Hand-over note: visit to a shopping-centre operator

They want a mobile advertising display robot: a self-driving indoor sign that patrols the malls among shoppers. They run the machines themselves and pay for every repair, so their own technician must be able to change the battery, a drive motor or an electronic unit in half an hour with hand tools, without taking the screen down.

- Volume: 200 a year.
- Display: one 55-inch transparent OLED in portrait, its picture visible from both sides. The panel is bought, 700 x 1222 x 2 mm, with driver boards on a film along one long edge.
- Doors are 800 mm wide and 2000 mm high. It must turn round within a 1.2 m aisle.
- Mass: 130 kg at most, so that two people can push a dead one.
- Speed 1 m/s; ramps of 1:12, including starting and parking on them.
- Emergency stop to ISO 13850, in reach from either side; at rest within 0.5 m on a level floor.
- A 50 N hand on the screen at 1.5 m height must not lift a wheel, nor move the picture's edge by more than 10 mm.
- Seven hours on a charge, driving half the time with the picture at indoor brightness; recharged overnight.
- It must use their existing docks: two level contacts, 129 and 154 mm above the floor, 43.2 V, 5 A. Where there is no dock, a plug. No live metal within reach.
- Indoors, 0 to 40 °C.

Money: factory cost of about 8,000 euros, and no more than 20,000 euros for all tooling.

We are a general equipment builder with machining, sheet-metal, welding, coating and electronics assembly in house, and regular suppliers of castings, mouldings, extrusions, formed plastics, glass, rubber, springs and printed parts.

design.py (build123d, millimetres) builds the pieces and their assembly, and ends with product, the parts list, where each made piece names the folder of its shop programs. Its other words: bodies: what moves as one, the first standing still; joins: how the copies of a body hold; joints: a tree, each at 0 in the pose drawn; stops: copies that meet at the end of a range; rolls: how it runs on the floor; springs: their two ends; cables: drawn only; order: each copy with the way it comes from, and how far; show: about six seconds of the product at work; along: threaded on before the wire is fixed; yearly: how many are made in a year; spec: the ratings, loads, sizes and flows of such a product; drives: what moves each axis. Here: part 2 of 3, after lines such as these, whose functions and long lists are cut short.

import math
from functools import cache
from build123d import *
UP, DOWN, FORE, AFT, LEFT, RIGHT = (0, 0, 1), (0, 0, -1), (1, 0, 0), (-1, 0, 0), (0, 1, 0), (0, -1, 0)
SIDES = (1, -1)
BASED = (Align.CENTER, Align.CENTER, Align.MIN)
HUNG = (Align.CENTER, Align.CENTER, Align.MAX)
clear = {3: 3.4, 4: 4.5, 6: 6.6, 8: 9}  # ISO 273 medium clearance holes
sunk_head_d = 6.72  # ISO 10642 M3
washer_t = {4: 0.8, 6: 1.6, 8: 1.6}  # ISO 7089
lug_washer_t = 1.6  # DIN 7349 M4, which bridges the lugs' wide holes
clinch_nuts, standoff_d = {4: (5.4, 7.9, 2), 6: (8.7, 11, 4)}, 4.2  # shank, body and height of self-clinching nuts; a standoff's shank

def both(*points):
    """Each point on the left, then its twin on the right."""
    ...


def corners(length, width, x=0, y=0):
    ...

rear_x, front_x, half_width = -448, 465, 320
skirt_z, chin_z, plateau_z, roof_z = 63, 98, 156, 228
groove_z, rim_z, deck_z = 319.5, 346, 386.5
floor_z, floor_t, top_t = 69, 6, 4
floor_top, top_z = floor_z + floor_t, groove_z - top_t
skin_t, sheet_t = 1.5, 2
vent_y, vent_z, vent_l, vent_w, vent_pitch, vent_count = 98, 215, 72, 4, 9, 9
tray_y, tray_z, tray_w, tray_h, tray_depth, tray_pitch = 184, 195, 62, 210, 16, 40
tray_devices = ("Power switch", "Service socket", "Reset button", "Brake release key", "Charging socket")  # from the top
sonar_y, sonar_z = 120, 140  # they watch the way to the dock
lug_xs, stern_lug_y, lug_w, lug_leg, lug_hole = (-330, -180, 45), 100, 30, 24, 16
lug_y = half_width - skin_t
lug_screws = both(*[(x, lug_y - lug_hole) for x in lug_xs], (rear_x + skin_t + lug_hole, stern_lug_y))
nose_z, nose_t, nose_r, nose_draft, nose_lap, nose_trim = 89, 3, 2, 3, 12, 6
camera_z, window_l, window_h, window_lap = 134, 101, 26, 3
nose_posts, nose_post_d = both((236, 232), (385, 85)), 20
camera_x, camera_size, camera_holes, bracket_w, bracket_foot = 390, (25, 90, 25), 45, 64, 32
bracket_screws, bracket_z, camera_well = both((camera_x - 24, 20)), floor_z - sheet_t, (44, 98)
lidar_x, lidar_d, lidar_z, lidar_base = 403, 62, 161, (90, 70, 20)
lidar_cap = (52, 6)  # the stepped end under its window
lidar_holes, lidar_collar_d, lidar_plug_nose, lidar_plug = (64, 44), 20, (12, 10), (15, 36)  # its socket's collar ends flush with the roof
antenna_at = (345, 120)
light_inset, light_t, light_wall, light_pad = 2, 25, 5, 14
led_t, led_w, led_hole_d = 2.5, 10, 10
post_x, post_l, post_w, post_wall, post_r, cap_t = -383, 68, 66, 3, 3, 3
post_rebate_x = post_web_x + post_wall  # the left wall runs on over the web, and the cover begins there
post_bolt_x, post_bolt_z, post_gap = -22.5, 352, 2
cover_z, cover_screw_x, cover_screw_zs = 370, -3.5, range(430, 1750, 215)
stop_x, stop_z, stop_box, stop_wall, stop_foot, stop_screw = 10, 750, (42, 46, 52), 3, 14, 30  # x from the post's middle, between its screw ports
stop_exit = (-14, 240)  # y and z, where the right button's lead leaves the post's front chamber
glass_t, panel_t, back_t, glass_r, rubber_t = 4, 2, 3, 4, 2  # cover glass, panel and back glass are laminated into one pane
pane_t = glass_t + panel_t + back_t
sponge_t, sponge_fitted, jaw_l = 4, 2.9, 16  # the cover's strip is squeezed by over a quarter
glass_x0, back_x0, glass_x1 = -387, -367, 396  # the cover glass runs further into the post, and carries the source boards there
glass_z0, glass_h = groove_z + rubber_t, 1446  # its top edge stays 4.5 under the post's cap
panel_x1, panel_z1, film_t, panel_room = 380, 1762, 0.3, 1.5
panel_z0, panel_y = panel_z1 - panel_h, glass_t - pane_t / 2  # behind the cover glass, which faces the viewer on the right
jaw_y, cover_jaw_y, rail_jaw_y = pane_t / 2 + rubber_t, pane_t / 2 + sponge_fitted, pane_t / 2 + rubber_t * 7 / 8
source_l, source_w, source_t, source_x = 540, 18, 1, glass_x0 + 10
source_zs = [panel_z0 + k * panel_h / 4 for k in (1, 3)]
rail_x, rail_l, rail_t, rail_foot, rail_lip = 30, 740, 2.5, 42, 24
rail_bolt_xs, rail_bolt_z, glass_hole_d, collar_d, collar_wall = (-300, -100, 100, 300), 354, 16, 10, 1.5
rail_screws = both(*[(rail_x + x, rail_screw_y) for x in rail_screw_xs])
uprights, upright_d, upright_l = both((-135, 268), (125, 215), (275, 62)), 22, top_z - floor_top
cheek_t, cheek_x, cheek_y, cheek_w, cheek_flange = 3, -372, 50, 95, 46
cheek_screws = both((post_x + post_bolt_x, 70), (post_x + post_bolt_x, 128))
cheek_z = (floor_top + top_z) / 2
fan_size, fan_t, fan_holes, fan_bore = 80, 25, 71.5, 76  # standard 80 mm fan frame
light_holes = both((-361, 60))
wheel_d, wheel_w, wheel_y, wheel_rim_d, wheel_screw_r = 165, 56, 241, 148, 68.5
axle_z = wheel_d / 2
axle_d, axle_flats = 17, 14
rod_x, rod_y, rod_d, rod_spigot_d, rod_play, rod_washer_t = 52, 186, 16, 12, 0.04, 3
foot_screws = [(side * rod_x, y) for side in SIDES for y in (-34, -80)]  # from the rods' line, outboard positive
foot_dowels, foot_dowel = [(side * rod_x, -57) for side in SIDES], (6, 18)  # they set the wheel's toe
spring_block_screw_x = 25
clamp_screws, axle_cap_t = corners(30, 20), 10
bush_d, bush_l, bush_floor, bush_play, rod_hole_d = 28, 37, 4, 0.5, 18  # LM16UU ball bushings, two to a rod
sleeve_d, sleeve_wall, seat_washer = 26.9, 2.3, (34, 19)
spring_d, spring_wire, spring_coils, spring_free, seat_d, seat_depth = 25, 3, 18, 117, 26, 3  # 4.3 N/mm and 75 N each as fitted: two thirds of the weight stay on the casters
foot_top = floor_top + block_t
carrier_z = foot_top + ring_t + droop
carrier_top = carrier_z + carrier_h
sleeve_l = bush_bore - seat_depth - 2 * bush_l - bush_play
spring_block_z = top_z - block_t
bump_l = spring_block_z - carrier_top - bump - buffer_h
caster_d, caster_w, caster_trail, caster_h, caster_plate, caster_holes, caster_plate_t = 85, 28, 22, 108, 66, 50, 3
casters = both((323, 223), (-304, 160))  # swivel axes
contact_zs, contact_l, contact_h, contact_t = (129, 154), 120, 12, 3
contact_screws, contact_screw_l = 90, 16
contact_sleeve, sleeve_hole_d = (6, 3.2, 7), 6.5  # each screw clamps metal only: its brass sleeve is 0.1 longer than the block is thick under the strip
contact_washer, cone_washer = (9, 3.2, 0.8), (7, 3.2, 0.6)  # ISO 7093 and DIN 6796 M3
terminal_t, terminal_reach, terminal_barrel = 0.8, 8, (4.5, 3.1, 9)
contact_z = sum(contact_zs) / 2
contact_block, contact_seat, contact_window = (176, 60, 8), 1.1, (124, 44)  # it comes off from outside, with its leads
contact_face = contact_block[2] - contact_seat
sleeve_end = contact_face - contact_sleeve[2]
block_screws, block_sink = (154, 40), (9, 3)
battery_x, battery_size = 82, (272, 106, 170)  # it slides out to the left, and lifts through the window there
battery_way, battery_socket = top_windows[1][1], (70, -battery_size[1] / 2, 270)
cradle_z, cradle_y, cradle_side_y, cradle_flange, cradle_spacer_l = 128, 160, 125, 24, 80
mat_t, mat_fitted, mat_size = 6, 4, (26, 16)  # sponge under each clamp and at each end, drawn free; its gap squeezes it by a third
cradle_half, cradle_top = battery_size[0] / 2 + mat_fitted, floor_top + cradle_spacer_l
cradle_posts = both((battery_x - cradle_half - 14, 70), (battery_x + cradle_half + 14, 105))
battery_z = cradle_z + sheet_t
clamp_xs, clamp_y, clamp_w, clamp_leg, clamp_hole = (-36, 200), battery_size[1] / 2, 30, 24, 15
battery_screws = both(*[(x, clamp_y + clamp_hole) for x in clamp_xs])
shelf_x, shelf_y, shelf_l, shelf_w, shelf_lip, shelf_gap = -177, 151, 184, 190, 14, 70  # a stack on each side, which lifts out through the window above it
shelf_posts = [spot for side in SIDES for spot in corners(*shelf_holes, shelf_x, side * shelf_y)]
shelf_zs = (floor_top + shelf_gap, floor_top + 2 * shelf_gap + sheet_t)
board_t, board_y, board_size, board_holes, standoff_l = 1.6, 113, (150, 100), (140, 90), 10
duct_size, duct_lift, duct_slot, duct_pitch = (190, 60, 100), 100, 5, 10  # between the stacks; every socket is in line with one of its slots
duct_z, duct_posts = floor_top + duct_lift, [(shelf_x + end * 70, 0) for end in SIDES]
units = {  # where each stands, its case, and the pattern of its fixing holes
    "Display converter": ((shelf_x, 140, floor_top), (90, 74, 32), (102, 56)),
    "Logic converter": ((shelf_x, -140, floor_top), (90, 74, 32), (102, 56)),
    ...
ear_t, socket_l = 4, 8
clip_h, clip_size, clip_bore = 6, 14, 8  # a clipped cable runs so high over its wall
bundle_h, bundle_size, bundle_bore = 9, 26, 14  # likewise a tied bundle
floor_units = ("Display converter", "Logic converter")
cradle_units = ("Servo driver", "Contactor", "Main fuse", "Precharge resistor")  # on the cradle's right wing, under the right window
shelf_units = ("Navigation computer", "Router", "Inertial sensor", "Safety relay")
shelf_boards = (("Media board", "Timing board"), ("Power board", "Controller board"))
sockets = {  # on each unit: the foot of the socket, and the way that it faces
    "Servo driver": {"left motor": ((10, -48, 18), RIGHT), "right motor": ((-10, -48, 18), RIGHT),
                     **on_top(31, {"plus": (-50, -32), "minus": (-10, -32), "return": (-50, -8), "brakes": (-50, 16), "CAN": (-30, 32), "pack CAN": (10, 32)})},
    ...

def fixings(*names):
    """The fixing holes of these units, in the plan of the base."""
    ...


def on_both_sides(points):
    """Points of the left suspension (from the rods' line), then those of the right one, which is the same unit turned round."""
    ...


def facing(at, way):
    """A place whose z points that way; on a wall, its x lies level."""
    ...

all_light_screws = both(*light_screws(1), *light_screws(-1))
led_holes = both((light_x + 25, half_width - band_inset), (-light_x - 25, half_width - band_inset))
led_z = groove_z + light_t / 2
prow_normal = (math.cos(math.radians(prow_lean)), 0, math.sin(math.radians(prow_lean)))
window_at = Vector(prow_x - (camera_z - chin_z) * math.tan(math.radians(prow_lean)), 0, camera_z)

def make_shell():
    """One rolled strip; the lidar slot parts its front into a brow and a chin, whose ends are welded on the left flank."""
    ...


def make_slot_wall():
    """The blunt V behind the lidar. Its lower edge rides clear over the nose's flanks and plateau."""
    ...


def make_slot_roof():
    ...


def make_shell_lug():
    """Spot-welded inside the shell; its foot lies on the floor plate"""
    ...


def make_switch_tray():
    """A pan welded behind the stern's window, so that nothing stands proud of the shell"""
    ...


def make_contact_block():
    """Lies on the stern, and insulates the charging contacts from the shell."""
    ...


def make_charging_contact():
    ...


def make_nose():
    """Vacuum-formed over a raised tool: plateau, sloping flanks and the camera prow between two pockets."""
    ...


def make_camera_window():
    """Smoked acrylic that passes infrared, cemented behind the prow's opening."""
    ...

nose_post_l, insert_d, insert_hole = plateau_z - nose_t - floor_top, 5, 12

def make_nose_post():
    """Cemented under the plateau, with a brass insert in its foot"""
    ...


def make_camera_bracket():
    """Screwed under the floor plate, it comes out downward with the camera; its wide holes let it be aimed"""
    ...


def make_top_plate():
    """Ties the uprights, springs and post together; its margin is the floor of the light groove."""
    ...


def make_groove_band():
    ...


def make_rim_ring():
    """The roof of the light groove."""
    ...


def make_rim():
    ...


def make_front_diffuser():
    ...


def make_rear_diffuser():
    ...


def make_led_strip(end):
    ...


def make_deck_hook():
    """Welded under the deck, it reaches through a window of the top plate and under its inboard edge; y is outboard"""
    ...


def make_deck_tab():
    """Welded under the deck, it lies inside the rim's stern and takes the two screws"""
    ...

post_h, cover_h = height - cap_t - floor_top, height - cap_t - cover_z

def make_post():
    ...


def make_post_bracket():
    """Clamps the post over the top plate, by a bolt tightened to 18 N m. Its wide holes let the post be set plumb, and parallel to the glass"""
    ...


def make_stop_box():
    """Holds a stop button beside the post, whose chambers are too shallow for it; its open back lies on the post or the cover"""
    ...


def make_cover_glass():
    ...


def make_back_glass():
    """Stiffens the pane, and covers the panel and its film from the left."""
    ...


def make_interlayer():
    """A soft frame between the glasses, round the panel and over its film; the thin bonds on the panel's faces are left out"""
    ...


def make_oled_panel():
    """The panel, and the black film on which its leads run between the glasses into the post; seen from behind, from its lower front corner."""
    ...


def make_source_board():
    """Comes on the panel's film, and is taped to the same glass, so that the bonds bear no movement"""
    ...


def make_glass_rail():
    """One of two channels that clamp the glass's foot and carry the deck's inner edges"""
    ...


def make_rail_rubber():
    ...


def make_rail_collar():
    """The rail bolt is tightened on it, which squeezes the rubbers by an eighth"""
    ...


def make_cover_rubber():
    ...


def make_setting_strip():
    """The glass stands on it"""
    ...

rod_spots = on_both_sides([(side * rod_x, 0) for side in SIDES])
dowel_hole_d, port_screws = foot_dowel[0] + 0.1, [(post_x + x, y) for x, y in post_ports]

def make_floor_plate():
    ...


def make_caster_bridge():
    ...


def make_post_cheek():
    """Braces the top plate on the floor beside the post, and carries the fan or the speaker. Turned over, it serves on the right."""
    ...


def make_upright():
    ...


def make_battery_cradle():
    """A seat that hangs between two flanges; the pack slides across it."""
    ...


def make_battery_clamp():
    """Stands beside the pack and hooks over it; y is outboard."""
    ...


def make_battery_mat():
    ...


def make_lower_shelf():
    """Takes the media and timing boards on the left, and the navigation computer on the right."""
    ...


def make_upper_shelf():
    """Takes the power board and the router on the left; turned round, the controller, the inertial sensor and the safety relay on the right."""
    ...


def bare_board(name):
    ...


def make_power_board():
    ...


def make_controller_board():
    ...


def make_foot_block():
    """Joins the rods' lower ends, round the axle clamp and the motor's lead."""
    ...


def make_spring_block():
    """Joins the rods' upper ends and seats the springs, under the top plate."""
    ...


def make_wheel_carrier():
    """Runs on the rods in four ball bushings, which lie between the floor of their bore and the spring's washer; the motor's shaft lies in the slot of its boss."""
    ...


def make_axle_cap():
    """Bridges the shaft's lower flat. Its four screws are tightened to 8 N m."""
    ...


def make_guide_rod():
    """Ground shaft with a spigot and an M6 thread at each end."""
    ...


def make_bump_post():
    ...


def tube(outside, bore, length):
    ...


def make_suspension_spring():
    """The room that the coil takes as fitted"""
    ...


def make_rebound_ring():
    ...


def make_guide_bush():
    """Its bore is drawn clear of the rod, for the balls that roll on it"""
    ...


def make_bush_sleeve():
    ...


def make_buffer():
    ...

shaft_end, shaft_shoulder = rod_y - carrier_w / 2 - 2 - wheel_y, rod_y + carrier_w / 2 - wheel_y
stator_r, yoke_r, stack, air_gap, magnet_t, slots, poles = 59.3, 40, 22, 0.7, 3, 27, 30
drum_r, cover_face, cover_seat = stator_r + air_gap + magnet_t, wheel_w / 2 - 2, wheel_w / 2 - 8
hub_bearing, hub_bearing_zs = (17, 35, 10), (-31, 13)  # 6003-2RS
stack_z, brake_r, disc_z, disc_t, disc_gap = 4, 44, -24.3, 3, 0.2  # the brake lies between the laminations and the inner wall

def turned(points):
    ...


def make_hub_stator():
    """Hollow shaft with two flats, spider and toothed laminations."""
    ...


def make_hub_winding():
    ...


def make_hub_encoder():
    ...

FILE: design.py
def make_hub_brake():
    """Coil, springs, armature and counter plate; without current they pinch the disc"""
    near, far, web = disc_z + disc_t + disc_gap, disc_z - disc_gap, stack_z - 2
    return turned([(24, far - 2.5), (brake_r, far - 2.5), (brake_r, -14), (yoke_r - 1, -14), (yoke_r - 1, -8), (yoke_r - 7.5, -8), (yoke_r - 7.5, web), (11, web), (11, near + 1),
                   (24, near + 1), (24, near), (brake_r - 3, near), (brake_r - 3, far), (24, far)])


def make_hub_brake_disc():
    return tube(2 * brake_r - 8, hub_bearing[1] + 10, disc_t)


def make_hub_rotor():
    """The drum with its ring of magnets, and its inner wall, which bulges over the brake."""
    rim, seat, back, bulge = wheel_rim_d / 2, hub_bearing[1] / 2, -cover_face, hub_bearing_zs[0] - 1
    with BuildPart() as rotor:
        add(turned([(10, bulge), (brake_r + 4, bulge), (brake_r + 10, back), (rim, back), (rim, cover_seat), (drum_r, cover_seat), (drum_r, back + 4), (brake_r + 8, back + 4),
                    (brake_r + 2, bulge + 4), (seat + 5, bulge + 4), (seat + 5, bulge + 11), (seat, bulge + 11), (seat, bulge + 1), (10, bulge + 1)]))
        with Locations((0, 0, stack_z)):
            with PolarLocations(drum_r - magnet_t / 2 + 0.5, poles):
                Box(magnet_t + 1, 11, stack)
        with Locations((0, 0, cover_seat)):
            with PolarLocations(wheel_screw_r, 6):
                Hole(2, 10)
    return rotor.part


def make_hub_cover():
    rim, seat, face = wheel_rim_d / 2, hub_bearing[1] / 2, cover_face
    with BuildPart() as cover:
        add(turned([(0, face), (30, face), (32, face - 1.5), (38, face - 1.5), (40, face), (58, face), (61, face - 2), (rim, face - 2), (rim, cover_seat), (drum_r - 0.05, cover_seat),
                    (drum_r - 0.05, cover_seat - 2), (drum_r - 3, cover_seat - 2), (drum_r - 5, cover_seat + 2), (seat + 5, cover_seat + 2), (seat + 5, hub_bearing_zs[1]),
                    (seat, hub_bearing_zs[1]), (seat, face - 3), (13, face - 3), (13, face - 2), (0, face - 2)]))
        with PolarLocations(wheel_screw_r, 6):
            Hole(clear[4] / 2)
    return cover.part


def make_tyre():
    with BuildPart() as tyre:
        with BuildSketch(Plane.XZ) as section:
            with Locations((wheel_rim_d / 2, 0)):
                Rectangle((wheel_d - wheel_rim_d) / 2, wheel_w, align=(Align.MIN, Align.CENTER))
            fillet(section.vertices().group_by(Axis.X)[-1], 3)
            with Locations(*[(wheel_d / 2, z) for z in (-14, -5, 5, 14)]):
                Circle(1.2, mode=Mode.SUBTRACT)
        revolve(axis=Axis.Z)
    return tyre.part


def make_bearing_ring(outer):
    """Balls and seals are drawn as part of the outer ring"""
    bore, outside, width = hub_bearing
    return tube(outside, 23, width) if outer else tube(22.8, bore, width)


# ---------------------------------------------------------------- Caster, one bought unit; its origin is on the floor, under the swivel

race_d, race_z, kingpin_d, caster_axle_d, fork_t = 50, caster_h - 10, 12, 8, 2.5


def make_caster_plate():
    with BuildPart() as plate:
        with BuildSketch(Plane.XY.offset(caster_h)):
            RectangleRounded(caster_plate, caster_plate, 7)
            with Locations(*corners(caster_holes, caster_holes)):
                Circle(3.5, mode=Mode.SUBTRACT)
        extrude(amount=-caster_plate_t)
        add(turned([(0, caster_h), (race_d / 2, caster_h), (race_d / 2, race_z), (kingpin_d / 2, race_z), (kingpin_d / 2, race_z - 7.1), (10, race_z - 7.1), (10, race_z - 9), (0, race_z - 9)]))
    return plate.part


def make_caster_fork():
    axle, inside = (-caster_trail, caster_d / 2), caster_w / 2 + 1.5
    with BuildPart() as fork:
        with Locations((0, 0, race_z - 7)):
            add(tube(race_d + 2, kingpin_d + 0.1, 7))
        with BuildSketch(Plane.XZ):
            Polygon((axle[0] - 10, axle[1]), (axle[0] + 9, axle[1] - 4), (17, race_z - 5), (-18, race_z - 5), align=None)
            with Locations(axle):
                Circle(10)
        extrude(amount=inside + fork_t, both=True)
        with Locations((0, 0, race_z - 7)):
            Box(caster_d, 2 * inside, race_z, align=HUNG, mode=Mode.SUBTRACT)
        with Locations(facing((axle[0], 0, axle[1]), LEFT)):
            Cylinder(caster_axle_d / 2, 2 * inside)
        with Locations(*[facing((axle[0], side * (inside + fork_t), axle[1]), (0, side, 0)) for side in SIDES]):
            Cylinder(7, 2, align=BASED)
    return fork.part


def make_caster_wheel():
    with BuildPart() as wheel:
        with BuildSketch(Plane.XZ) as section:
            with Locations((caster_axle_d / 2 + 0.05, 0)):
                Rectangle((caster_d - caster_axle_d) / 2 - 0.05, caster_w, align=(Align.MIN, Align.CENTER))
                Rectangle(6, caster_w + 2.6, align=(Align.MIN, Align.CENTER))
            fillet(section.vertices().group_by(Axis.X)[-1], 11)
            with Locations(*[(20, side * caster_w / 2) for side in SIDES]):
                RectangleRounded(14, 5, 2, mode=Mode.SUBTRACT)
        revolve(axis=Axis.Z)
    return wheel.part


# ---------------------------------------------------------------- Bought electrical units

def make_cased_unit(name):
    """A case on a base with two ears, and its sockets"""
    _, (length, width, tall), holes = units[name]
    with BuildPart() as unit:
        with BuildSketch():
            RectangleRounded(holes[0] + 11, width, 3)
            with Locations(*dict.fromkeys(corners(*holes))):
                Circle(2.4, mode=Mode.SUBTRACT)
        extrude(amount=ear_t)
        with BuildSketch():
            RectangleRounded(length, width, 3)
        extrude(amount=tall)
        if length > 80 and name not in ("Router", "Safety relay"):  # cooling ribs
            with Locations((0, 0, tall)):
                with GridLocations(0, 8, 1, width // 8 - 1):
                    Box(length, 4, 5, align=HUNG, mode=Mode.SUBTRACT)
        with Locations(*[facing(*socket) for socket in sockets[name].values()]):
            Box(13, 11, socket_l, align=BASED)
    return unit.part


def make_bought_board(name):
    """A board with its heat sink and sockets"""
    with BuildPart() as board:
        add(bare_board(name))
        with Locations((10, -6, board_t)):
            Box(30, 24, 12, align=BASED)
        with Locations(*[facing(*socket) for socket in sockets[name].values()]):
            Box(13, 11, socket_l, align=BASED)
    return board.part


plug_nose, plug_body = (24, 14), (34, 30, 28)


def make_battery():
    """A handle is sunk in its top, and a keyed socket in its right face"""
    with BuildPart() as battery:
        with BuildSketch():
            RectangleRounded(*battery_size[:2], 6)
        extrude(amount=battery_size[2])
        fillet(battery.edges().group_by(Axis.Z)[-1], 4)
        with BuildSketch(Plane.XY.offset(battery_size[2])):
            RectangleRounded(110, 70, 10)
        extrude(amount=-28, mode=Mode.SUBTRACT)
        with Locations((0, 0, battery_size[2])):
            Box(112, 18, 8, align=HUNG)
        with Locations(facing(Vector(battery_socket) - Vector(battery_x, 0, battery_z), RIGHT)):
            Hole(plug_nose[0] / 2, plug_nose[1])
    return battery.part


def make_battery_plug():
    """Pulled, it isolates the whole robot. Its leads leave downward"""
    with BuildPart() as plug:
        with BuildSketch():
            RectangleRounded(*plug_body[:2], 4)
        extrude(amount=plug_body[2])
        Cylinder(plug_nose[0] / 2, plug_nose[1] - 1, align=HUNG)
    return plug.part


def make_lidar():
    """Hangs by its base from the slot's roof; unplugged and unscrewed, it drops out of its hole and comes out over the nose."""
    with BuildPart() as lidar:
        with BuildSketch():
            with Locations((-1.5, 0)):
                RectangleRounded(*lidar_base[:2], 4)
        extrude(amount=-lidar_base[2])
        Cylinder(lidar_d / 2, roof_z - lidar_z - lidar_cap[1], align=HUNG)
        Cylinder(lidar_cap[0] / 2, roof_z - lidar_z, align=HUNG)
        chamfer(lidar.edges().sort_by(Axis.Z)[0], 2)
        Cylinder(lidar_collar_d / 2, sheet_t, align=BASED)
        with Locations((0, 0, sheet_t)):  # keyed socket
            Hole(lidar_plug_nose[0] / 2, lidar_plug_nose[1])
        with Locations(*corners(*lidar_holes)):
            Hole(2, 9)
    return lidar.part


def make_lidar_plug():
    """Goes in from above once the lidar hangs, and is reached through the top plate's front windows"""
    with BuildPart() as plug:
        Cylinder(lidar_plug[0] / 2, lidar_plug[1], align=BASED)
        chamfer(plug.edges().sort_by(Axis.Z)[-1], 3)
        Cylinder(lidar_plug_nose[0] / 2, lidar_plug_nose[1] - 1, align=HUNG)
    return plug.part


def make_ring_terminal():
    """Ends a charging lead; its barrel stands up beside the nut"""
    outside, bore, length = terminal_barrel
    with BuildPart() as terminal:
        with BuildSketch():
            Circle(cone_washer[0] / 2)
            with Locations((terminal_reach / 2, 0)):
                SlotCenterToCenter(terminal_reach, outside + 0.5)
            Circle(cone_washer[1] / 2, mode=Mode.SUBTRACT)
        extrude(amount=terminal_t)
        with Locations((terminal_reach, 0, terminal_t)):
            add(tube(outside, bore, length))
    return terminal.part


camera_socket_y = -40


def make_depth_camera():
    deep, wide, tall = camera_size
    with BuildPart() as camera:
        with BuildSketch():
            RectangleRounded(wide, tall, 8)
        extrude(amount=deep)
        with Locations(*[(x, 0, deep) for x in (-28, -8, 28)]):  # infrared camera, colour camera, projector
            Hole(5, 1)
        with Locations(*[facing((side * camera_holes / 2, 0, 0), DOWN) for side in SIDES]):
            Hole(1.5, 6)
        with Locations((camera_socket_y, 0, 0)):
            Box(7, 11, 4, align=HUNG)
    return camera.part


barrel_d, barrel_thread, stop_body, device_body, sonar_body = 22, 14, 44, 32, 24


def make_stop_button():
    with BuildPart() as button:
        add(turned([(0, -stop_body), (10.3, -stop_body), (10.3, -barrel_thread), (barrel_d / 2, -barrel_thread), (barrel_d / 2, 0), (16, 0), (16, 5), (13, 6), (13, 12), (17, 13),
                    (17, 24), (0, 24)]))
        fillet(button.edges().sort_by(Axis.Z)[-1], 3)
    return button.part


def make_panel_device(mouth_d, mouth_depth, body=device_body):
    """A 22 mm switch, socket or sensor in the stern"""
    return turned([(0, -body), (10.3, -body), (10.3, -barrel_thread), (barrel_d / 2, -barrel_thread), (barrel_d / 2, 0), (13, 0), (13, 2), (12, 3),
                   (mouth_d / 2, 3), (mouth_d / 2, 3 - mouth_depth), (0, 3 - mouth_depth)])


def make_fan():
    with BuildPart() as fan:
        with BuildSketch():
            RectangleRounded(fan_size, fan_size, 4)
            Circle(fan_bore / 2, mode=Mode.SUBTRACT)
            with Locations(*corners(fan_holes, fan_holes)):
                Circle(clear[4] / 2, mode=Mode.SUBTRACT)
        extrude(amount=fan_t)
        Cylinder(17, fan_t - 2, align=BASED)
        with PolarLocations(27, 4):
            Box(23, 4, 2, align=BASED)
        with Locations((0, 0, 13)):
            with PolarLocations(26, 7):
                Box(20, 1.2, 20, rotation=(50, 0, 0))
    return fan.part


speaker_depth = 34


def make_speaker():
    with BuildPart() as speaker:
        with BuildSketch():
            RectangleRounded(fan_size, fan_size, 4)
            with Locations(*corners(fan_holes, fan_holes)):
                Circle(clear[4] / 2, mode=Mode.SUBTRACT)
        extrude(amount=ear_t)
        add(turned([(0, 0), (35, 0), (24, -18), (24, -speaker_depth), (0, -speaker_depth)]))
        add(turned([(0, ear_t), (33, ear_t), (10, -10), (0, -7)]), mode=Mode.SUBTRACT)
    return speaker.part


antenna_size = (60, 16, 6)


def make_antenna():
    """Stuck under the plastic nose, outside the steel shell"""
    with BuildPart() as antenna:
        Box(*antenna_size, align=HUNG)
    return antenna.part


def make_cable_clip(size, tall, bore):
    """An adhesive mount with its tie, which runs round the x direction"""
    with BuildPart() as clip:
        Box(size, size, tall - bore / 2, align=BASED)
        with BuildSketch(Plane.YZ):
            with Locations((0, tall)):
                Circle(bore / 2 + 1.5)
                Circle(bore / 2 + 0.1, mode=Mode.SUBTRACT)
        extrude(amount=2, both=True)
    return clip.part


def make_cable_bush(wall):
    """Lines a hole in the groove band, the top plate, the post or its cover"""
    r = led_hole_d / 2
    return turned([(r - 1, -wall), (r, -wall), (r, 0), (r + 1.5, 0), (r + 1.5, 1), (r - 1, 1)])


def make_cable_duct():
    """Open wiring duct; its fingers hold each cable where it enters"""
    length, width, tall = duct_size
    with BuildPart() as duct:
        Box(length, width, tall, align=BASED)
        with Locations((0, 0, sheet_t)):
            Box(length, width - 2 * sheet_t, tall, align=BASED, mode=Mode.SUBTRACT)
        with Locations((0, 0, 8)):
            with GridLocations(duct_pitch, 0, length // duct_pitch - 2, 1):
                Box(duct_slot, width, tall, align=BASED, mode=Mode.SUBTRACT)
        with Locations(*[(x - shelf_x, y) for x, y in duct_posts]):
            Hole(2.5)
    return duct.part


# ---------------------------------------------------------------- Fasteners

def make_cap_screw(d, length):
    head, key = {4: (7, 3), 6: (10, 5), 8: (13, 6)}[d]
    with BuildPart() as screw:
        Cylinder(head / 2, d, align=BASED)
        chamfer(screw.edges().sort_by(Axis.Z)[-1], d / 12)
        Cylinder(d / 2, length, align=HUNG)
        with BuildSketch(Plane.XY.offset(d)):
            RegularPolygon(key / 2, 6, major_radius=False)
        extrude(amount=-0.55 * d, mode=Mode.SUBTRACT)
    return screw.part


def make_button_screw(length):
    with BuildPart() as screw:
        add(turned([(0, -length), (2, -length), (2, 0), (3.8, 0), (3.8, 0.4), (3.1, 1.4), (1.6, 2.2), (0, 2.2)]))
        with BuildSketch(Plane.XY.offset(2.2)):
            RegularPolygon(1.25, 6, major_radius=False)
        extrude(amount=-1.4, mode=Mode.SUBTRACT)
    return screw.part


def make_pan_screw(length):
    with BuildPart() as screw:
        add(turned([(0, -length), (1.5, -length), (1.5, 0), (2.8, 0), (2.8, 1.1), (1.6, 2.4), (0, 2.4)]))
        with Locations((0, 0, 2.4)):
            Box(2.8, 0.7, 1.4, align=HUNG, mode=Mode.SUBTRACT)
            Box(0.7, 2.8, 1.4, align=HUNG, mode=Mode.SUBTRACT)
    return screw.part


def make_countersunk_screw(length):
    with BuildPart() as screw:
        add(turned([(0, -length), (1.5, -length), (1.5, -1.86), (sunk_head_d / 2, 0), (0, 0)]))
        with BuildSketch():
            RegularPolygon(1, 6, major_radius=False)
        extrude(amount=-1.2, mode=Mode.SUBTRACT)
    return screw.part


def make_nut(d, flats, tall, collar=0):
    with BuildPart() as nut:
        with BuildSketch():
            RegularPolygon(flats / 2, 6, major_radius=False)
        extrude(amount=tall)
        Cylinder(0.47 * flats, tall + collar, align=BASED)
        Hole(d / 2)
    return nut.part


def make_clinch_nut(d):
    shank, body, tall = clinch_nuts[d]
    return turned([(d / 2, -0.9), (shank / 2, -0.9), (shank / 2, 0), (body / 2, 0), (body / 2, tall), (d / 2, tall)])


def make_hex_spacer(length, d=4):
    with BuildPart() as spacer:
        with BuildSketch():
            RegularPolygon({4: 4, 6: 5}[d], 6, major_radius=False)
        extrude(amount=length)
        Cylinder(d / 2, 8, align=HUNG)
        with Locations((0, 0, length)):
            Hole(d / 2, 2.5 * d)
    return spacer.part


def make_dowel(d, length):
    with BuildPart() as dowel:
        Cylinder(d / 2, length, align=BASED)
        chamfer(dowel.edges().filter_by(GeomType.CIRCLE), d / 10)
    return dowel.part


def make_insert():
    return turned([(2, -8), (insert_d / 2, -8), (insert_d / 2, 0), (2, 0)])


# ---------------------------------------------------------------- Harness

bend_ratio = 3.5  # bend radius over diameter
floor_lane, roof_lane, seat_lane = floor_top + clip_h, top_z - clip_h, cradle_z - clip_h  # on the floor plate, under the top plate, under the cradle
aisle_lane, light_lane, post_lane = 42, 286, (post_x + post_rebate_x + clip_h, 17)
duct_aft, duct_fore, duct_wall = shelf_x - duct_size[0] / 2, shelf_x + duct_size[0] / 2, duct_size[1] / 2
stern_lane, wing_lane = (cheek_x + bundle_h, 262), (-clamp_y - sheet_t - bundle_h, 235)  # bundles along the left cheek (x, z) and past the pack (y, z)
floor_clips = both((-330, aisle_lane)) + [(x, aisle_lane) for x in (-60, 60, 170, 280)]
motor_xs = [units["Servo driver"][0][0] + sockets["Servo driver"][f"{hand} motor"][0][0] for hand in ("left", "right")]
motor_clips, seat_clips = [(motor_xs[0], -60)] + [(x, -150) for x in motor_xs], both((62, 56))
roof_clips, light_clips = [(x, 0) for x in (-30, 110, 250, 370)], both(*[(x, light_lane) for x in (-200, 0, 200)])
riser_clips, cover_clip_zs = both((light_holes[0][0], 180)), (400, 530, 660)
post_clip_zs, cheek_clip_ys = (290, 420, 540, 760, 940, 1130), (80, 128)
RED, JET, GREY, BLUE = "#c42020 rubber", "black rubber", "#8a8a8a rubber", "#2b62c4 rubber"


def X(to):
    """A run along x to this place; X(a) | Y(b) is a slanted one."""
    return {0: to}


def Y(to):
    return {1: to}


def Z(to):
    return {2: to}


def leg(start, *runs):
    """The corners of a cable, from one of its ends inward."""
    points = [Vector(start)]
    for run in runs:
        points.append(Vector(*[run.get(k, now) for k, now in enumerate(points[-1])]))
    return points


def plug(unit, socket, *runs, pin=0):
    """A leg from a socket; pin is the distance of a single lead from its middle."""
    at, way = sockets[unit][socket]
    return leg(Vector(units[unit][0]) + Vector(at) + Vector(way) * socket_l + Vector(0, pin, 0), *runs)


def slot(unit, socket, z, pin=0):
    """A leg from a socket to the duct's slot that is in line with it, at the height z."""
    side = math.copysign(1, units[unit][0][1])
    start, way = plug(unit, socket)[0], sockets[unit][socket][1]
    rise = [Z(z)] if way == UP else [Y(side * aisle_lane), Z(z)] * (abs(z - start.Z) > 0.01)
    return plug(unit, socket, *rise, Y(side * duct_wall), pin=pin)


def route(d, points):
    """The points and directions of a cable on the frame, with its corners rounded."""
    through = [(points[0], (points[1] - points[0]).normalized())]
    for before, corner, after in zip(points, points[1:], points[2:]):
        into, out = (corner - before).normalized(), (after - corner).normalized()
        cut = bend_ratio * d * math.tan(math.radians(into.get_angle(out)) / 2)
        through += [(corner - into * cut, into), (corner + out * cut, out)] * (cut > 0.01)
    return [["frame", tuple(at), tuple(way)] for at, way in through + [(points[-1], (points[-1] - points[-2]).normalized())]]


def cable(d, finish, first, last):
    return {"d": d, "finish": finish, "through": route(d, first + last[::-1])}


def ducted(*cables):
    """Cables whose legs meet in the duct, where they lie side by side."""
    return [cable(d, finish, *[points[:-1] + leg(points[-1], Y(4 * (k % 7 - 3)))[1:] if abs(points[-1].Y) == duct_wall else points for points in legs])
            for k, (d, finish, *legs) in enumerate(cables)]


def strand(k, count, r):
    """Where the k-th cable lies in a tied bundle."""
    return r * math.cos(2 * math.pi * k / count), r * math.sin(2 * math.pi * k / count)


def motor_cable(k, hand, side):
    """Phases, brake, encoder and thermistor leave the hollow shaft, and cross to the cradle in a free bow that takes up the wheel's travel."""
    d, mouth, bow, rise, body = 6, wheel_y + shaft_end, 30, math.radians(35), f"{hand} carrier"
    lead = [[body, (0, side * mouth, axle_z), (0, -side, 0)],
            [body, (0, side * (mouth - bow * math.sin(rise)), axle_z + bow * (1 - math.cos(rise))), (0, -side * math.cos(rise), math.sin(rise))]]
    clipped = leg((*seat_clips[k], seat_lane), X(motor_xs[k]), Y(seat_clips[k][1] - 60) | Z(floor_lane))
    return {"d": d, "finish": JET, "through": lead + route(d, clipped + plug("Servo driver", f"{hand} motor", Y(-cradle_y - 30), Z(floor_lane))[::-1])}


def battery_lead(pin):
    return leg(Vector(battery_socket) + Vector(pin, -plug_body[2] / 2, -plug_body[1] / 2), Z(230))


def wing_lead(k, unit, socket):
    """From the cradle's wing, through the tie on the battery clamp, into the duct's front end."""
    (u, v), (y, z) = strand(k, 6, 4), wing_lane
    return plug(unit, socket, Z(205), X(-6) | Y(y + u) | Z(z + v), X(duct_fore + 12 + u), Y(u - 12), X(duct_fore - 12))


def tray_level(name):
    return tray_z + (len(tray_devices) // 2 - tray_devices.index(name)) * tray_pitch


def tray_device(name, *runs, pin=0):
    return leg((rear_x + skin_t + tray_depth + device_body, tray_y + pin, tray_level(name)), *runs)


def tray_lead(name):
    """From the switch tray, through the ties on the left cheek, into the duct's rear end."""
    (u, v), (x, z) = strand(tray_devices.index(name), len(tray_devices), 4), stern_lane
    return tray_device(name, X(x + u), Y(cheek_y + cheek_w + 8) | Z(z + v), Y(cheek_y - 2 + u), X(duct_aft - 26 + u), Y(10 + u), X(duct_aft))


def stern_lead(k, side, start, turn_x):
    """From low in the stern, along the floor between post and cheek, and up into the duct's rear end."""
    u, v = strand(k, 3, 2)
    return leg(start, X(turn_x), Y(side * aisle_lane + u) | Z(floor_lane + v), X(duct_aft - 22 + 2 * u), Y(side * 18 + u) | Z(duct_z + 15 + 2 * v), X(duct_aft))


def dock_lead(k):
    tip = rear_x - sleeve_end + contact_washer[2] + terminal_t + terminal_barrel[2]
    return stern_lead(k, 1, (tip, contact_screws / 2 - terminal_reach, contact_zs[k]), tip + 13 + 8 * k)


def sonar_lead(side):
    return stern_lead(2, side, (rear_x + sonar_body, side * sonar_y, sonar_z), cheek_x - 24)


def light(end, side, *runs, pin=0):
    return leg((end * led_holes[0][0] + pin, side * led_holes[0][1], led_z), Y(side * light_lane), *runs)


def light_lead(side):
    """Over the top plate to its bushed hole, and down into the duct's rear end."""
    x, y = light_holes[0]
    return light(-1, side, X(x) | Z(groove_z + clip_h), Y(side * y), Z(288), X(duct_aft - 30) | Y(side * 20), X(duct_aft) | Z(268), pin=-1.6)


def post_lead(k, board, pin):
    """From a source board, down the post's rebate, into the duct's rear end."""
    (u, v), (x, y), z = strand(k, 3, 2), post_lane, source_zs[board] + 40 - source_l / 2
    return leg((source_x + pin, panel_y + source_t + 2.5, z), Y(y), Z(z - 25), X(x + u) | Y(y + v) | Z(z - 65), Z(235 + 2 * u), X(duct_aft))


def nose_lead(k, start, *runs):
    """From the nose, along the floor under the cradle, and up into the duct's last slot."""
    return leg(start, *runs, Y(aisle_lane + 3 * k - 1.5), X(duct_fore - 15), Z(225 + 15 * k), Y(duct_wall))


fan_lead = leg((cheek_x + fan_t / 2, fan_size / 2 - vent_y, cheek_z), Y(-aisle_lane), X(duct_aft - 40), X(duct_aft) | Y(-10) | Z(215))
speaker_lead = leg((cheek_x + ear_t + speaker_depth, vent_y, cheek_z), X(duct_aft - 35), Y(8) | Z(210), X(duct_aft))
stop_end = post_w / 2 + stop_box[2] - stop_body  # the left button's lead runs down behind the cover, the right one's in the post's front chamber
left_stop_lead = leg((post_x + stop_x, stop_end, stop_z), Y(17), Y(post_w / 2 - post_wall - clip_h) | Z(stop_z - 60), Z(248), X(duct_aft))
right_stop_lead = leg((post_x + stop_x, -stop_end, stop_z), Y(stop_exit[0]), Z(stop_exit[1]), X(duct_aft))
lidar_lead = leg((lidar_x, 0, roof_z + sheet_t + lidar_plug[1]), Z(roof_lane), X(duct_fore + 16), Z(262), X(duct_fore - 10))
camera_lead = nose_lead(0, (camera_x - 4, camera_socket_y, camera_z), X(355), Z(floor_lane), X(325))
antenna_lead = nose_lead(1, (antenna_at[0] - antenna_size[0] / 2, antenna_at[1], plateau_z - nose_t - antenna_size[2] / 2), X(302), Z(floor_lane))
POWER, CONTROL, DRIVER, COMPUTER, MEDIA, TIMING = "Power board", "Controller board", "Servo driver", "Navigation computer", "Media board", "Timing board"
SAFETY = "Safety relay"
harness = [
    # Drive rail, all on the cradle's wing; from pack to driver, single cores of 6 mm2
    motor_cable(0, "left", 1), motor_cable(1, "right", -1),
    cable(5, RED, battery_lead(-11), plug("Main fuse", "in", Z(190))),
    cable(5, RED, plug("Main fuse", "out", Z(208)), plug("Contactor", "in", Z(208))),
    cable(5, RED, plug("Contactor", "out", Z(208)), plug(DRIVER, "plus", Z(208), pin=-2)),
    cable(5, JET, battery_lead(0), plug(DRIVER, "minus", Z(192))),
    cable(3, RED, plug("Precharge resistor", "out", Z(184)), plug(DRIVER, "plus", Z(184), pin=3)),
    cable(3, GREY, battery_lead(11), plug(DRIVER, "pack CAN", Z(190))),
    # Links that run straight; a cable between two plugs carries both poles
    cable(4, RED, plug(CONTROL, "safety", Z(256)), plug(SAFETY, "controller")),
    *[cable(3, RED, tray_device(upper, X(cheek_x - 14), pin=pin), tray_device(lower, X(cheek_x - 14), pin=pin))
      for upper, lower, pin in (("Reset button", "Brake release key", 5), ("Brake release key", "Charging socket", -5))],
    *[cable(3, JET, light(-1, side, X(-270) | Z(groove_z + clip_h), pin=1.6), light(1, side, X(270) | Z(groove_z + clip_h))) for side in SIDES],
    cable(4, JET, plug(MEDIA, "video", Z(182)), plug(TIMING, "video", Z(182))),
    cable(4, GREY, plug(POWER, "link", Z(256)), plug(CONTROL, "link", Z(256))),
    *ducted(
        # Pack, charging and converters
        (3, RED, wing_lead(0, "Main fuse", "tap"), slot(POWER, "pack", 256, -2)), (3, JET, wing_lead(1, DRIVER, "return"), slot(POWER, "pack", 260, 2)),
        (4, JET, tray_lead("Power switch"), slot(POWER, "switch", 262)), (4, JET, tray_lead("Charging socket"), slot(POWER, "socket", 270)),
        (3, JET, dock_lead(0), slot(POWER, "dock", 266, -2)), (3, RED, dock_lead(1), slot(POWER, "dock", 270, 2)),
        (4, JET, slot(POWER, "display", 268), slot("Display converter", "in", 195)), (4, JET, slot(POWER, "logic", 256), slot("Logic converter", "in", 200)),
        (4, JET, slot("Display converter", "out", 190), slot(TIMING, "24 V", 198)), (4, JET, slot("Logic converter", "out", 200), slot(CONTROL, "12 V", 270)),
        # Stop circuit, precharge and brakes
        (4, RED, tray_lead("Reset button"), slot(CONTROL, "stern", 256)), (3, RED, wing_lead(2, "Contactor", "coil"), slot(CONTROL, "coil", 256)),
        (3, RED, wing_lead(3, "Precharge resistor", "in"), slot(POWER, "drives", 256, -2)), (3, RED, wing_lead(4, DRIVER, "brakes"), slot(POWER, "drives", 260, 2)),
        (3, JET, slot("Display converter", "relay", 186), slot(SAFETY, "24 V", 270)), (3, RED, slot(POWER, "brakes", 264), slot(SAFETY, "brakes", 270)),
        (3, RED, tray_lead("Brake release key"), slot(POWER, "key", 256)), (3, GREY, wing_lead(5, DRIVER, "CAN"), slot(CONTROL, "CAN", 256)),
        # 12 V and commands
        (4, JET, slot(CONTROL, "navigation", 270), slot(COMPUTER, "12 V", 200)), (3, GREY, slot(CONTROL, "serial", 256), slot(COMPUTER, "serial", 194)),
        (3, JET, slot(CONTROL, "media", 268), slot(MEDIA, "12 V", 186)), (3, JET, slot(CONTROL, "router", 268), slot("Router", "12 V", 264)),
        (2.5, JET, fan_lead, slot(CONTROL, "fan", 266)), (3, JET, light_lead(1), slot(CONTROL, "left lights", 271)), (3, JET, light_lead(-1), slot(CONTROL, "right lights", 268)),
        # Sensors and network
        (4, GREY, lidar_lead, slot(COMPUTER, "lidar", 200)), (3, GREY, camera_lead, slot(COMPUTER, "camera", 194)),
        (3, GREY, slot("Inertial sensor", "USB", 262), slot(COMPUTER, "gyro", 194)),
        (3, GREY, sonar_lead(1), slot(CONTROL, "left sonar", 256)), (3, GREY, sonar_lead(-1), slot(CONTROL, "right sonar", 261)),
        (4, BLUE, slot(COMPUTER, "LAN", 200), slot("Router", "navigation", 268)), (4, BLUE, slot(MEDIA, "LAN", 186), slot("Router", "media", 266)),
        (2, JET, antenna_lead, slot("Router", "antenna", 266)),
        # Display and sound
        (2.5, RED, speaker_lead, slot(MEDIA, "speaker", 186)), (3, GREY, tray_lead("Service socket"), slot(MEDIA, "service", 196)),
        (3, GREY, post_lead(0, 0, 4), slot(MEDIA, "touch", 186)), (3, JET, post_lead(1, 0, -4), slot(TIMING, "lower source", 194)),
        (3, JET, post_lead(2, 1, 0), slot(TIMING, "upper source", 194)),
        # Stop buttons
        (4, RED, left_stop_lead, slot(SAFETY, "left stop", 270)), (4, RED, right_stop_lead, slot(SAFETY, "right stop", 270))),
]


# ---------------------------------------------------------------- Assembly

def across(side):
    return (0, side, 0)


def suspension(side, z, x=0, y=0):
    """A place in the left (1) or right (-1) suspension."""
    return Rot(0, 0, 90 - 90 * side) * Pos(x, rod_y + y, z)


def hub(side, z=0):
    return facing((0, side * (wheel_y + z), axle_z), across(side))


def heads_up(spots, z):
    return [Pos(x, y, z) for x, y in spots]


def heads_down(spots, z):
    return [facing((x, y, z), DOWN) for x, y in spots]


def crosswise(places):
    return [at * Rot(0, 0, 90) for at in places]


def turned_over(z):
    """A flat piece on the left, and the same piece turned over on the right."""
    return [Pos(0, 0, z), Pos(0, 0, z) * Rot(180, 0, 0)]


if __name__ == "__main__":
    m4x8, m4x12, m4x30 = make_cap_screw(4, 8), make_cap_screw(4, 12), make_cap_screw(4, 30)
    m6x10, m6x16, m6x20, m6x30 = make_cap_screw(6, 10), make_cap_screw(6, 16), make_cap_screw(6, 20), make_cap_screw(6, 30)
    pan_m3x6, pan_m3x30, sunk_m3x10, contact_screw = make_pan_screw(6), make_pan_screw(30), make_countersunk_screw(10), make_countersunk_screw(contact_screw_l)
    button_m4x12 = make_button_screw(12)
    m3_nut, m6_lock, m8_lock, ring_nut = make_nut(3, 5.5, 2.4), make_nut(6, 10, 5.2, 1.8), make_nut(8, 13, 6.8, 2.4), make_nut(barrel_d, 26, 4)

    m4_clinch, m6_clinch, m8_washer, rod_washer = make_clinch_nut(4), make_clinch_nut(6), tube(16, 8.4, washer_t[8]), tube(17, 6.4, rod_washer_t)
    bridge, cheek, upright, lug, contact = make_caster_bridge(), make_post_cheek(), make_upright(), make_shell_lug(), make_charging_contact()
    rod, bush, spring, rebound_ring = make_guide_rod(), make_guide_bush(), make_suspension_spring(), make_rebound_ring()
    caster_top, caster_fork, caster_wheel = make_caster_plate(), make_caster_fork(), make_caster_wheel()
    inner_ring, outer_ring, mat, nose_post, insert = make_bearing_ring(False), make_bearing_ring(True), make_battery_mat(), make_nose_post(), make_insert()
    shelf_spacer, hook, tab = make_hex_spacer(shelf_gap), make_deck_hook(), make_deck_tab()
    standoff, clip, bundle_clip = tube(standoff_d, 3, standoff_l), make_cable_clip(clip_size, clip_h, clip_bore), make_cable_clip(bundle_size, bundle_h, bundle_bore)
    m4_washer, m6_washer, lug_washer = tube(9, 4.3, washer_t[4]), tube(12, 6.4, washer_t[6]), tube(12, 4.3, lug_washer_t)
    sleeve, spring_washer, dowel, clamp = make_bush_sleeve(), tube(*seat_washer, seat_depth), make_dowel(*foot_dowel), make_battery_clamp()
    cable_bush, plate_bush, collar, glass_bush = make_cable_bush(skin_t), make_cable_bush(top_t), make_rail_collar(), tube(glass_hole_d, collar_d, pane_t)

    rods = [(side, end * rod_x) for side in SIDES for end in SIDES]
    cheeks = [Pos(cheek_x, cheek_y, cheek_z), Pos(cheek_x, -cheek_y, cheek_z) * Rot(180, 0, 0)]
    fan_at, speaker_at = facing((cheek_x, -vent_y, cheek_z), FORE), facing((cheek_x + ear_t, vent_y, cheek_z), AFT)
    stop_boxes = [facing((post_x + stop_x, side * post_w / 2, stop_z), across(side)) for side in SIDES]
    stop_buttons = [at * Pos(0, 0, stop_box[2]) for at in stop_boxes]
    tray_at = facing((rear_x + skin_t + tray_depth, tray_y, tray_z), AFT)
    devices = {name: tray_at * Pos(0, tray_level(name) - tray_z) for name in tray_devices}
    sonars = [facing((rear_x, side * sonar_y, sonar_z), AFT) for side in SIDES]
    clamps = [Pos(x, side * clamp_y, battery_z) * Rot(0, 0, 90 - 90 * side) for x in clamp_xs for side in SIDES]
    contacts_at, contact_spots = facing((rear_x, 0, contact_z), AFT), corners(contact_screws, contact_zs[1] - contact_zs[0])
    inward, groove_x = Rot(180, 0, 0), post_x + (post_l - jaw_l) / 2
    sleeve_ends = [contacts_at * Pos(*spot, sleeve_end) * inward for spot in contact_spots]  # the leads end on the last two
    nut_seats = [at * Pos(0, 0, contact_washer[2] + terminal_t * (k > 1)) for k, at in enumerate(sleeve_ends)]
    camera_at = facing((camera_x, 0, camera_z), FORE)
    bolt_x, bolt_y, rail_y = post_x + post_bolt_x, post_w / 2 + floor_t, rail_jaw_y + rail_t
    boards = [(spot, z) for names, z in zip(shelf_boards, shelf_zs) for spot in fixings(*names)]

    assembly = Compound(children=[
        Pos(0, 0, floor_z) * make_floor_plate(),  # Floor plate-1
        *[Pos(x, y, floor_top) * bridge for x, y in casters],  # Caster bridge
        *[Pos(x, y) * caster_top for x, y in casters],  # Caster plate
        *[Pos(x, y) * caster_fork for x, y in casters],  # Caster fork
        *[facing((x - caster_trail, y, caster_d / 2), LEFT) * caster_wheel for x, y in casters],  # Caster wheel
        *[at * m6x10 for x, y in casters for at in heads_down(corners(caster_holes, caster_holes, x, y), caster_h - caster_plate_t)],  # Caster screw
        *[suspension(side, floor_top) * make_foot_block() for side in SIDES],  # Foot block
        *[at * dowel for at in heads_up(on_both_sides(foot_dowels), floor_z)],  # Foot dowel
        *[at * m6x20 for at in heads_up(on_both_sides(foot_screws), foot_top)],  # Foot screw
        *[suspension(side, foot_top, x) * rod for side, x in rods],  # Guide rod
        *[suspension(side, foot_top, x) * rebound_ring for side, x in rods],  # Rebound ring
        *[suspension(side, carrier_z) * make_wheel_carrier() for side in SIDES],  # Wheel carrier
        *[suspension(side, carrier_z + bush_floor + z, x) * bush for z in (0, bush_l + sleeve_l) for side, x in rods],  # Guide bush
        *[suspension(side, carrier_z + bush_floor + bush_l, x) * sleeve for side, x in rods],  # Bush sleeve
        *[suspension(side, carrier_top - seat_depth, x) * spring_washer for side, x in rods],  # Spring washer
        *[suspension(side, carrier_top, x) * spring for side, x in rods],  # Suspension spring
        *[suspension(side, spring_block_z) * make_spring_block() for side in SIDES],  # Spring block
        *[at * rod_washer for at in heads_down(rod_spots, floor_top) + heads_up(rod_spots, top_z)],  # Rod washer
        *[at * m6x20 for at in heads_down(rod_spots, floor_top - rod_washer_t) + heads_up(rod_spots, top_z + rod_washer_t)],  # Rod screw
        *[suspension(side, spring_block_z - bump_l) * make_bump_post() for side in SIDES],  # Bump post
        *[suspension(side, spring_block_z - bump_l) * make_buffer() for side in SIDES],  # Buffer
        *[suspension(side, top_z) * m6x20 for side in SIDES],  # Bump screw
        *[hub(side) * make_hub_stator() for side in SIDES],  # Hub motor stator
        *[hub(side, stack_z) * make_hub_winding() for side in SIDES],  # Hub motor winding
        *[hub(side, stack_z + 2) * make_hub_encoder() for side in SIDES],  # Hub motor encoder
        *[hub(side) * make_hub_brake() for side in SIDES],  # Hub motor brake
        *[hub(side, disc_z) * make_hub_brake_disc() for side in SIDES],  # Hub motor brake disc
        *[hub(side) * make_hub_rotor() for side in SIDES],  # Hub motor rotor
        *[hub(side) * make_hub_cover() for side in SIDES],  # Hub motor cover
        *[hub(side) * make_tyre() for side in SIDES],  # Tyre
        *[hub(side, z) * inner_ring for side in SIDES for z in hub_bearing_zs],  # Hub bearing inner ring
        *[hub(side, z) * outer_ring for side in SIDES for z in hub_bearing_zs],  # Hub bearing outer ring
        *[hub(side, cover_face - 2) * at * button_m4x12 for side in SIDES for at in PolarLocations(wheel_screw_r, 6)],  # Hub screw
        *[suspension(side, axle_z - axle_flats / 2) * make_axle_cap() for side in SIDES],  # Axle cap
        *[at * m6x20 for at in heads_down(on_both_sides(clamp_screws), axle_z - axle_flats / 2 - axle_cap_t)],  # Clamp screw
        *[at * make_hex_spacer(cradle_spacer_l, 6) for at in heads_up(cradle_posts, floor_top)],  # Cradle spacer
        Pos(battery_x, 0, cradle_z) * make_battery_cradle(),  # Battery cradle-1
        *[at * m6x10 for at in heads_up(cradle_posts, cradle_top + sheet_t)],  # Cradle screw
        *[at * m4_clinch for at in heads_down(battery_screws + fixings(*cradle_units), cradle_z)],  # Cradle nut
        Pos(battery_x, 0, battery_z) * make_battery(),  # Battery-1
        facing(battery_socket, RIGHT) * make_battery_plug(),  # Battery plug-1
        *[at * clamp for at in clamps],  # Battery clamp
        *[at * Pos(0, -clamp_leg / 2, battery_size[2] + (mat_fitted - mat_t) / 2) * mat for at in clamps],  # Battery mat
        *[facing((battery_x + end * cradle_half, 0, (battery_z + cradle_top) / 2), (-end, 0, 0)) * mat for end in SIDES],  # Battery mat
        *[at * m4x8 for at in heads_up(battery_screws, battery_z + sheet_t)],  # Battery screw
        Pos(units["Servo driver"][0]) * make_cased_unit("Servo driver"),  # Servo driver-1
        Pos(units["Display converter"][0]) * make_cased_unit("Display converter"),  # Display converter-1
        Pos(units["Logic converter"][0]) * make_cased_unit("Logic converter"),  # Logic converter-1
        Pos(units["Contactor"][0]) * make_cased_unit("Contactor"),  # Contactor-1
        Pos(units["Main fuse"][0]) * make_cased_unit("Main fuse"),  # Main fuse-1
        Pos(units["Precharge resistor"][0]) * make_cased_unit("Precharge resistor"),  # Precharge resistor-1
        Pos(units["Router"][0]) * make_cased_unit("Router"),  # Router-1
        Pos(units["Inertial sensor"][0]) * make_cased_unit("Inertial sensor"),  # Inertial sensor-1
        Pos(units["Safety relay"][0]) * make_cased_unit("Safety relay"),  # Safety relay-1
        Pos(units["Navigation computer"][0]) * make_cased_unit("Navigation computer"),  # Navigation computer-1
        *[at * m4x8 for name in (*floor_units, *cradle_units, *shelf_units) for at in heads_up(fixings(name), units[name][0][2] + ear_t)],  # Unit screw
        *[at * m4_clinch for name in shelf_units for at in heads_down(fixings(name), units[name][0][2] - sheet_t)],  # Unit nut
        *[at * make_hex_spacer(duct_lift) for at in heads_up(duct_posts, floor_top)],  # Duct spacer
        Pos(shelf_x, 0, duct_z) * make_cable_duct(),  # Cable duct-1
        *[at * m4_washer for at in heads_up(duct_posts, duct_z + sheet_t)],  # Duct washer
        *[at * m4x8 for at in heads_up(duct_posts, duct_z + sheet_t + washer_t[4])],  # Duct screw
        *[at * shelf_spacer for z in shelf_zs for at in heads_up(shelf_posts, z - shelf_gap)],  # Shelf spacer
        *[Pos(shelf_x, side * shelf_y, shelf_zs[0]) * make_lower_shelf() for side in SIDES],  # Lower shelf
        *[Pos(shelf_x, side * shelf_y, shelf_zs[1]) * Rot(0, 0, 90 - 90 * side) * make_upper_shelf() for side in SIDES],  # Upper shelf
        *[at * m4x8 for at in heads_up(shelf_posts, shelf_zs[1] + sheet_t)],  # Shelf screw
        *[Pos(*spot, z) * standoff for spot, z in boards],  # Board standoff
        Pos(units["Power board"][0]) * make_power_board(),  # Power board-1
        Pos(units["Controller board"][0]) * make_controller_board(),  # Controller board-1
        Pos(units["Media board"][0]) * make_bought_board("Media board"),  # Media board-1
        Pos(units["Timing board"][0]) * make_bought_board("Timing board"),  # Timing board-1
        *[Pos(*spot, z + standoff_l + board_t) * pan_m3x6 for spot, z in boards],  # Board screw
        *[at * cheek for at in cheeks],  # Post cheek
        *[at * m6_clinch for at in heads_up(cheek_screws, floor_top + cheek_t) + heads_down(cheek_screws, top_z - cheek_t)],  # Cheek nut
        *[at * m6x16 for at in heads_down(cheek_screws, floor_z)],  # Cheek screw
        fan_at * make_fan(),  # Fan-1
        *[fan_at * Pos(*spot, fan_t) * m4x30 for spot in corners(fan_holes, fan_holes)],  # Fan screw
        speaker_at * make_speaker(),  # Speaker-1
        *[speaker_at * Pos(*spot) * inward * m4x8 for spot in corners(fan_holes, fan_holes)],  # Speaker screw
        Pos(post_x, 0, floor_top) * make_post(),  # Post-1
        *[at * m6x20 for at in heads_down(port_screws, floor_z)],  # Post foot screw
        *[Pos(bolt_x, side * post_w / 2, groove_z) * Rot(0, 0, 90 - 90 * side) * make_post_bracket() for side in SIDES],  # Post bracket
        *[facing((bolt_x, side * bolt_y, post_bolt_z), across(side)) * m8_washer for side in SIDES],  # Post washer
        facing((bolt_x, bolt_y + washer_t[8], post_bolt_z), LEFT) * make_cap_screw(8, 100),  # Post bolt-1
        facing((bolt_x, -bolt_y - washer_t[8], post_bolt_z), RIGHT) * m8_lock,  # Post nut-1
        *[at * m6_washer for at in heads_up(cheek_screws, groove_z + floor_t)],  # Post screw washer
        *[at * m6x20 for at in heads_up(cheek_screws, groove_z + floor_t + washer_t[6])],  # Post screw
        *[at * upright for at in heads_up(uprights, floor_top)],  # Upright
        *[at * m6x20 for at in heads_down(uprights, floor_z) + heads_up(uprights, groove_z)],  # Upright screw
        Pos(camera_x, 0, bracket_z) * make_camera_bracket(),  # Camera bracket-1
        *[at * m4x8 for at in heads_down(bracket_screws, bracket_z)],  # Bracket screw
        camera_at * make_depth_camera(),  # Depth camera-1
        *[camera_at * Pos(side * camera_holes / 2, 0, -sheet_t) * inward * pan_m3x6 for side in SIDES],  # Camera screw
        Pos(0, 0, nose_z) * make_nose(),  # Nose-1
        Plane(window_at - Vector(prow_normal) * nose_t, x_dir=LEFT, z_dir=prow_normal).location * make_camera_window(),  # Camera window-1
        Pos(*antenna_at, plateau_z - nose_t) * make_antenna(),  # Antenna-1
        *[at * nose_post for at in heads_up(nose_posts, floor_top)],  # Nose post
        *[at * insert for at in heads_down(nose_posts, floor_top)],  # Nose insert
        *[at * m4x12 for at in heads_down(nose_posts, floor_z)],  # Nose screw
        Pos(0, 0, skirt_z) * make_shell(),  # Shell-1
        Pos(0, 0, chin_z) * make_slot_wall(),  # Slot wall-1
        Pos(0, 0, roof_z) * make_slot_roof(),  # Slot roof-1
        tray_at * make_switch_tray(),  # Switch tray-1
        *[Pos(x, side * lug_y, floor_top) * Rot(0, 0, 90 - 90 * side) * lug for x in lug_xs for side in SIDES],  # Shell lug
        *[Pos(rear_x + skin_t, side * stern_lug_y, floor_top) * Rot(0, 0, 90) * lug for side in SIDES],  # Shell lug
        *[at * lug_washer for at in heads_up(lug_screws, floor_top + sheet_t)],  # Lug washer
        *[at * m4x8 for at in heads_up(lug_screws, floor_top + sheet_t + lug_washer_t)],  # Lug screw
        *[contacts_at * Pos(*spot, -skin_t) * inward * m4_clinch for spot in corners(*block_screws)],  # Shell nut
        *[at * make_stop_box() for at in stop_boxes],  # Stop box
        *[at * Pos(0, end * stop_screw, stop_wall) * pan_m3x6 for at in stop_boxes for end in SIDES],  # Stop box screw
        *[at * make_cable_bush(post_wall) for at in (stop_boxes[1], facing((post_x + post_l / 2, *stop_exit), FORE), stop_boxes[0])],  # Post bush
        *[at * make_stop_button() for at in stop_buttons],  # Emergency stop button
        devices["Power switch"] * make_panel_device(18, 0.5),  # Power switch-1
        devices["Service socket"] * make_panel_device(15, 12),  # Service socket-1
        devices["Reset button"] * make_panel_device(16, 0.5),  # Reset button-1
        devices["Brake release key"] * make_panel_device(8, 12),  # Brake release key-1
        devices["Charging socket"] * make_panel_device(17, 14),  # Charging socket-1
        *[at * make_panel_device(16, 0.5, sonar_body) for at in sonars],  # Sonar
        *[at * Pos(0, 0, -wall) * inward * ring_nut for wall, places in ((stop_wall, stop_buttons), (skin_t, [*devices.values(), *sonars])) for at in places],  # Ring nut
        contacts_at * make_contact_block(),  # Contact block-1
        *[contacts_at * Pos(*spot, contact_block[2] - block_sink[1]) * button_m4x12 for spot in corners(*block_screws)],  # Block screw
        *[contacts_at * Pos(0, z - contact_z, contact_face) * contact for z in contact_zs],  # Charging contact
        *[contacts_at * Pos(*spot, contact_face + contact_t) * contact_screw for spot in contact_spots],  # Contact screw
        *[at * inward * tube(*contact_sleeve) for at in sleeve_ends],  # Contact sleeve
        *[at * tube(*contact_washer) for at in sleeve_ends],  # Contact washer
        *[at * Pos(0, 0, contact_washer[2]) * make_ring_terminal() for at in sleeve_ends[2:]],  # Ring terminal
        *[at * tube(*cone_washer) for at in nut_seats],  # Cone washer
        *[at * Pos(0, 0, cone_washer[2]) * m3_nut for at in nut_seats],  # Contact nut
        Pos(lidar_x, 0, roof_z) * make_lidar(),  # Lidar-1
        Pos(lidar_x, 0, roof_z + sheet_t) * make_lidar_plug(),  # Lidar plug-1
        *[at * m4x8 for at in heads_up(corners(*lidar_holes, lidar_x), roof_z + sheet_t)],  # Lidar screw
        Pos(0, 0, top_z) * make_top_plate(),  # Top plate-1
        Pos(0, 0, groove_z) * make_groove_band(),  # Groove band-1
        Pos(0, 0, rim_z) * make_rim_ring(),  # Rim ring-1
        Pos(0, 0, rim_z) * make_rim(),  # Rim-1
        *[at * m6x16 for at in heads_up(on_both_sides([(side * spring_block_screw_x, 0) for side in SIDES]), groove_z)],  # Top screw
        *[at * clip for at in heads_up(floor_clips, floor_top) + crosswise(heads_up(motor_clips, floor_top)) + heads_down(seat_clips, cradle_z)],  # Cable clip
        *[at * clip for at in heads_down(roof_clips, top_z) + heads_up(light_clips, groove_z) + crosswise(heads_up(riser_clips, groove_z))],  # Cable clip
        *[at * clip for at in crosswise([facing((post_lane[0] - clip_h, post_lane[1], z), FORE) for z in post_clip_zs] + [facing((post_x + stop_x, post_w / 2 - post_wall, z), RIGHT) for z in cover_clip_zs])],  # Cable clip
        *[facing((cheek_x, y, stern_lane[1]), FORE) * bundle_clip for y in cheek_clip_ys],  # Bundle clip
        facing((clamp_xs[0], wing_lane[0] + bundle_h, wing_lane[1]), RIGHT) * bundle_clip,  # Bundle clip-3
        *[at * plate_bush for at in heads_up(light_holes, groove_z)],  # Plate bush
        *[facing((x, y - math.copysign(skin_t, y), led_z), across(-math.copysign(1, y))) * cable_bush for x, y in led_holes],  # Cable bush
        *[at * make_led_strip(1) for at in turned_over(led_z)],  # Front LED strip
        *[at * make_led_strip(-1) for at in turned_over(led_z)],  # Rear LED strip
        *[at * make_front_diffuser() for at in turned_over(led_z)],  # Front diffuser
        *[at * make_rear_diffuser() for at in turned_over(led_z)],  # Rear diffuser
        *[at * pan_m3x30 for at in heads_up(all_light_screws, groove_z + light_t)],  # Light screw
        Pos(rail_x, 0, groove_z) * make_setting_strip(),  # Setting strip-1
        facing((glass_x1, -pane_t / 2, glass_z0), LEFT) * make_cover_glass(),  # Cover glass-1
        facing((glass_x1, panel_y, glass_z0), LEFT) * make_interlayer(),  # Interlayer-1
        facing((glass_x1, panel_y + panel_t, glass_z0), LEFT) * make_back_glass(),  # Back glass-1
        facing((panel_x1, panel_y, panel_z0), LEFT) * make_oled_panel(),  # OLED panel-1
        *[facing((source_x, panel_y, z), LEFT) * make_source_board() for z in source_zs],  # Source board
        *[facing((rail_x + x, -pane_t / 2, rail_bolt_z), LEFT) * glass_bush for x in rail_bolt_xs],  # Glass bush
        *[facing((rail_x + x, -rail_jaw_y, rail_bolt_z), LEFT) * collar for x in rail_bolt_xs],  # Rail collar
        *[facing((rail_x, side * (rail_jaw_y - rubber_t / 2), rail_bolt_z), RIGHT) * make_rail_rubber() for side in SIDES],  # Rail rubber
        *[Pos(rail_x, side * rail_jaw_y, groove_z) * Rot(0, 0, 90 - 90 * side) * make_glass_rail() for side in SIDES],  # Glass rail
        *[facing((rail_x + x, rail_y, rail_bolt_z), LEFT) * m6x30 for x in rail_bolt_xs],  # Rail bolt
        *[facing((rail_x + x, -rail_y, rail_bolt_z), RIGHT) * m6_lock for x in rail_bolt_xs],  # Rail nut
        *[at * m4x8 for at in heads_up(rail_screws, groove_z + rail_t)],  # Rail screw
        facing((groove_x, cover_jaw_y, cover_z + cover_h / 2), RIGHT) * make_cover_rubber(),  # Cover rubber-1
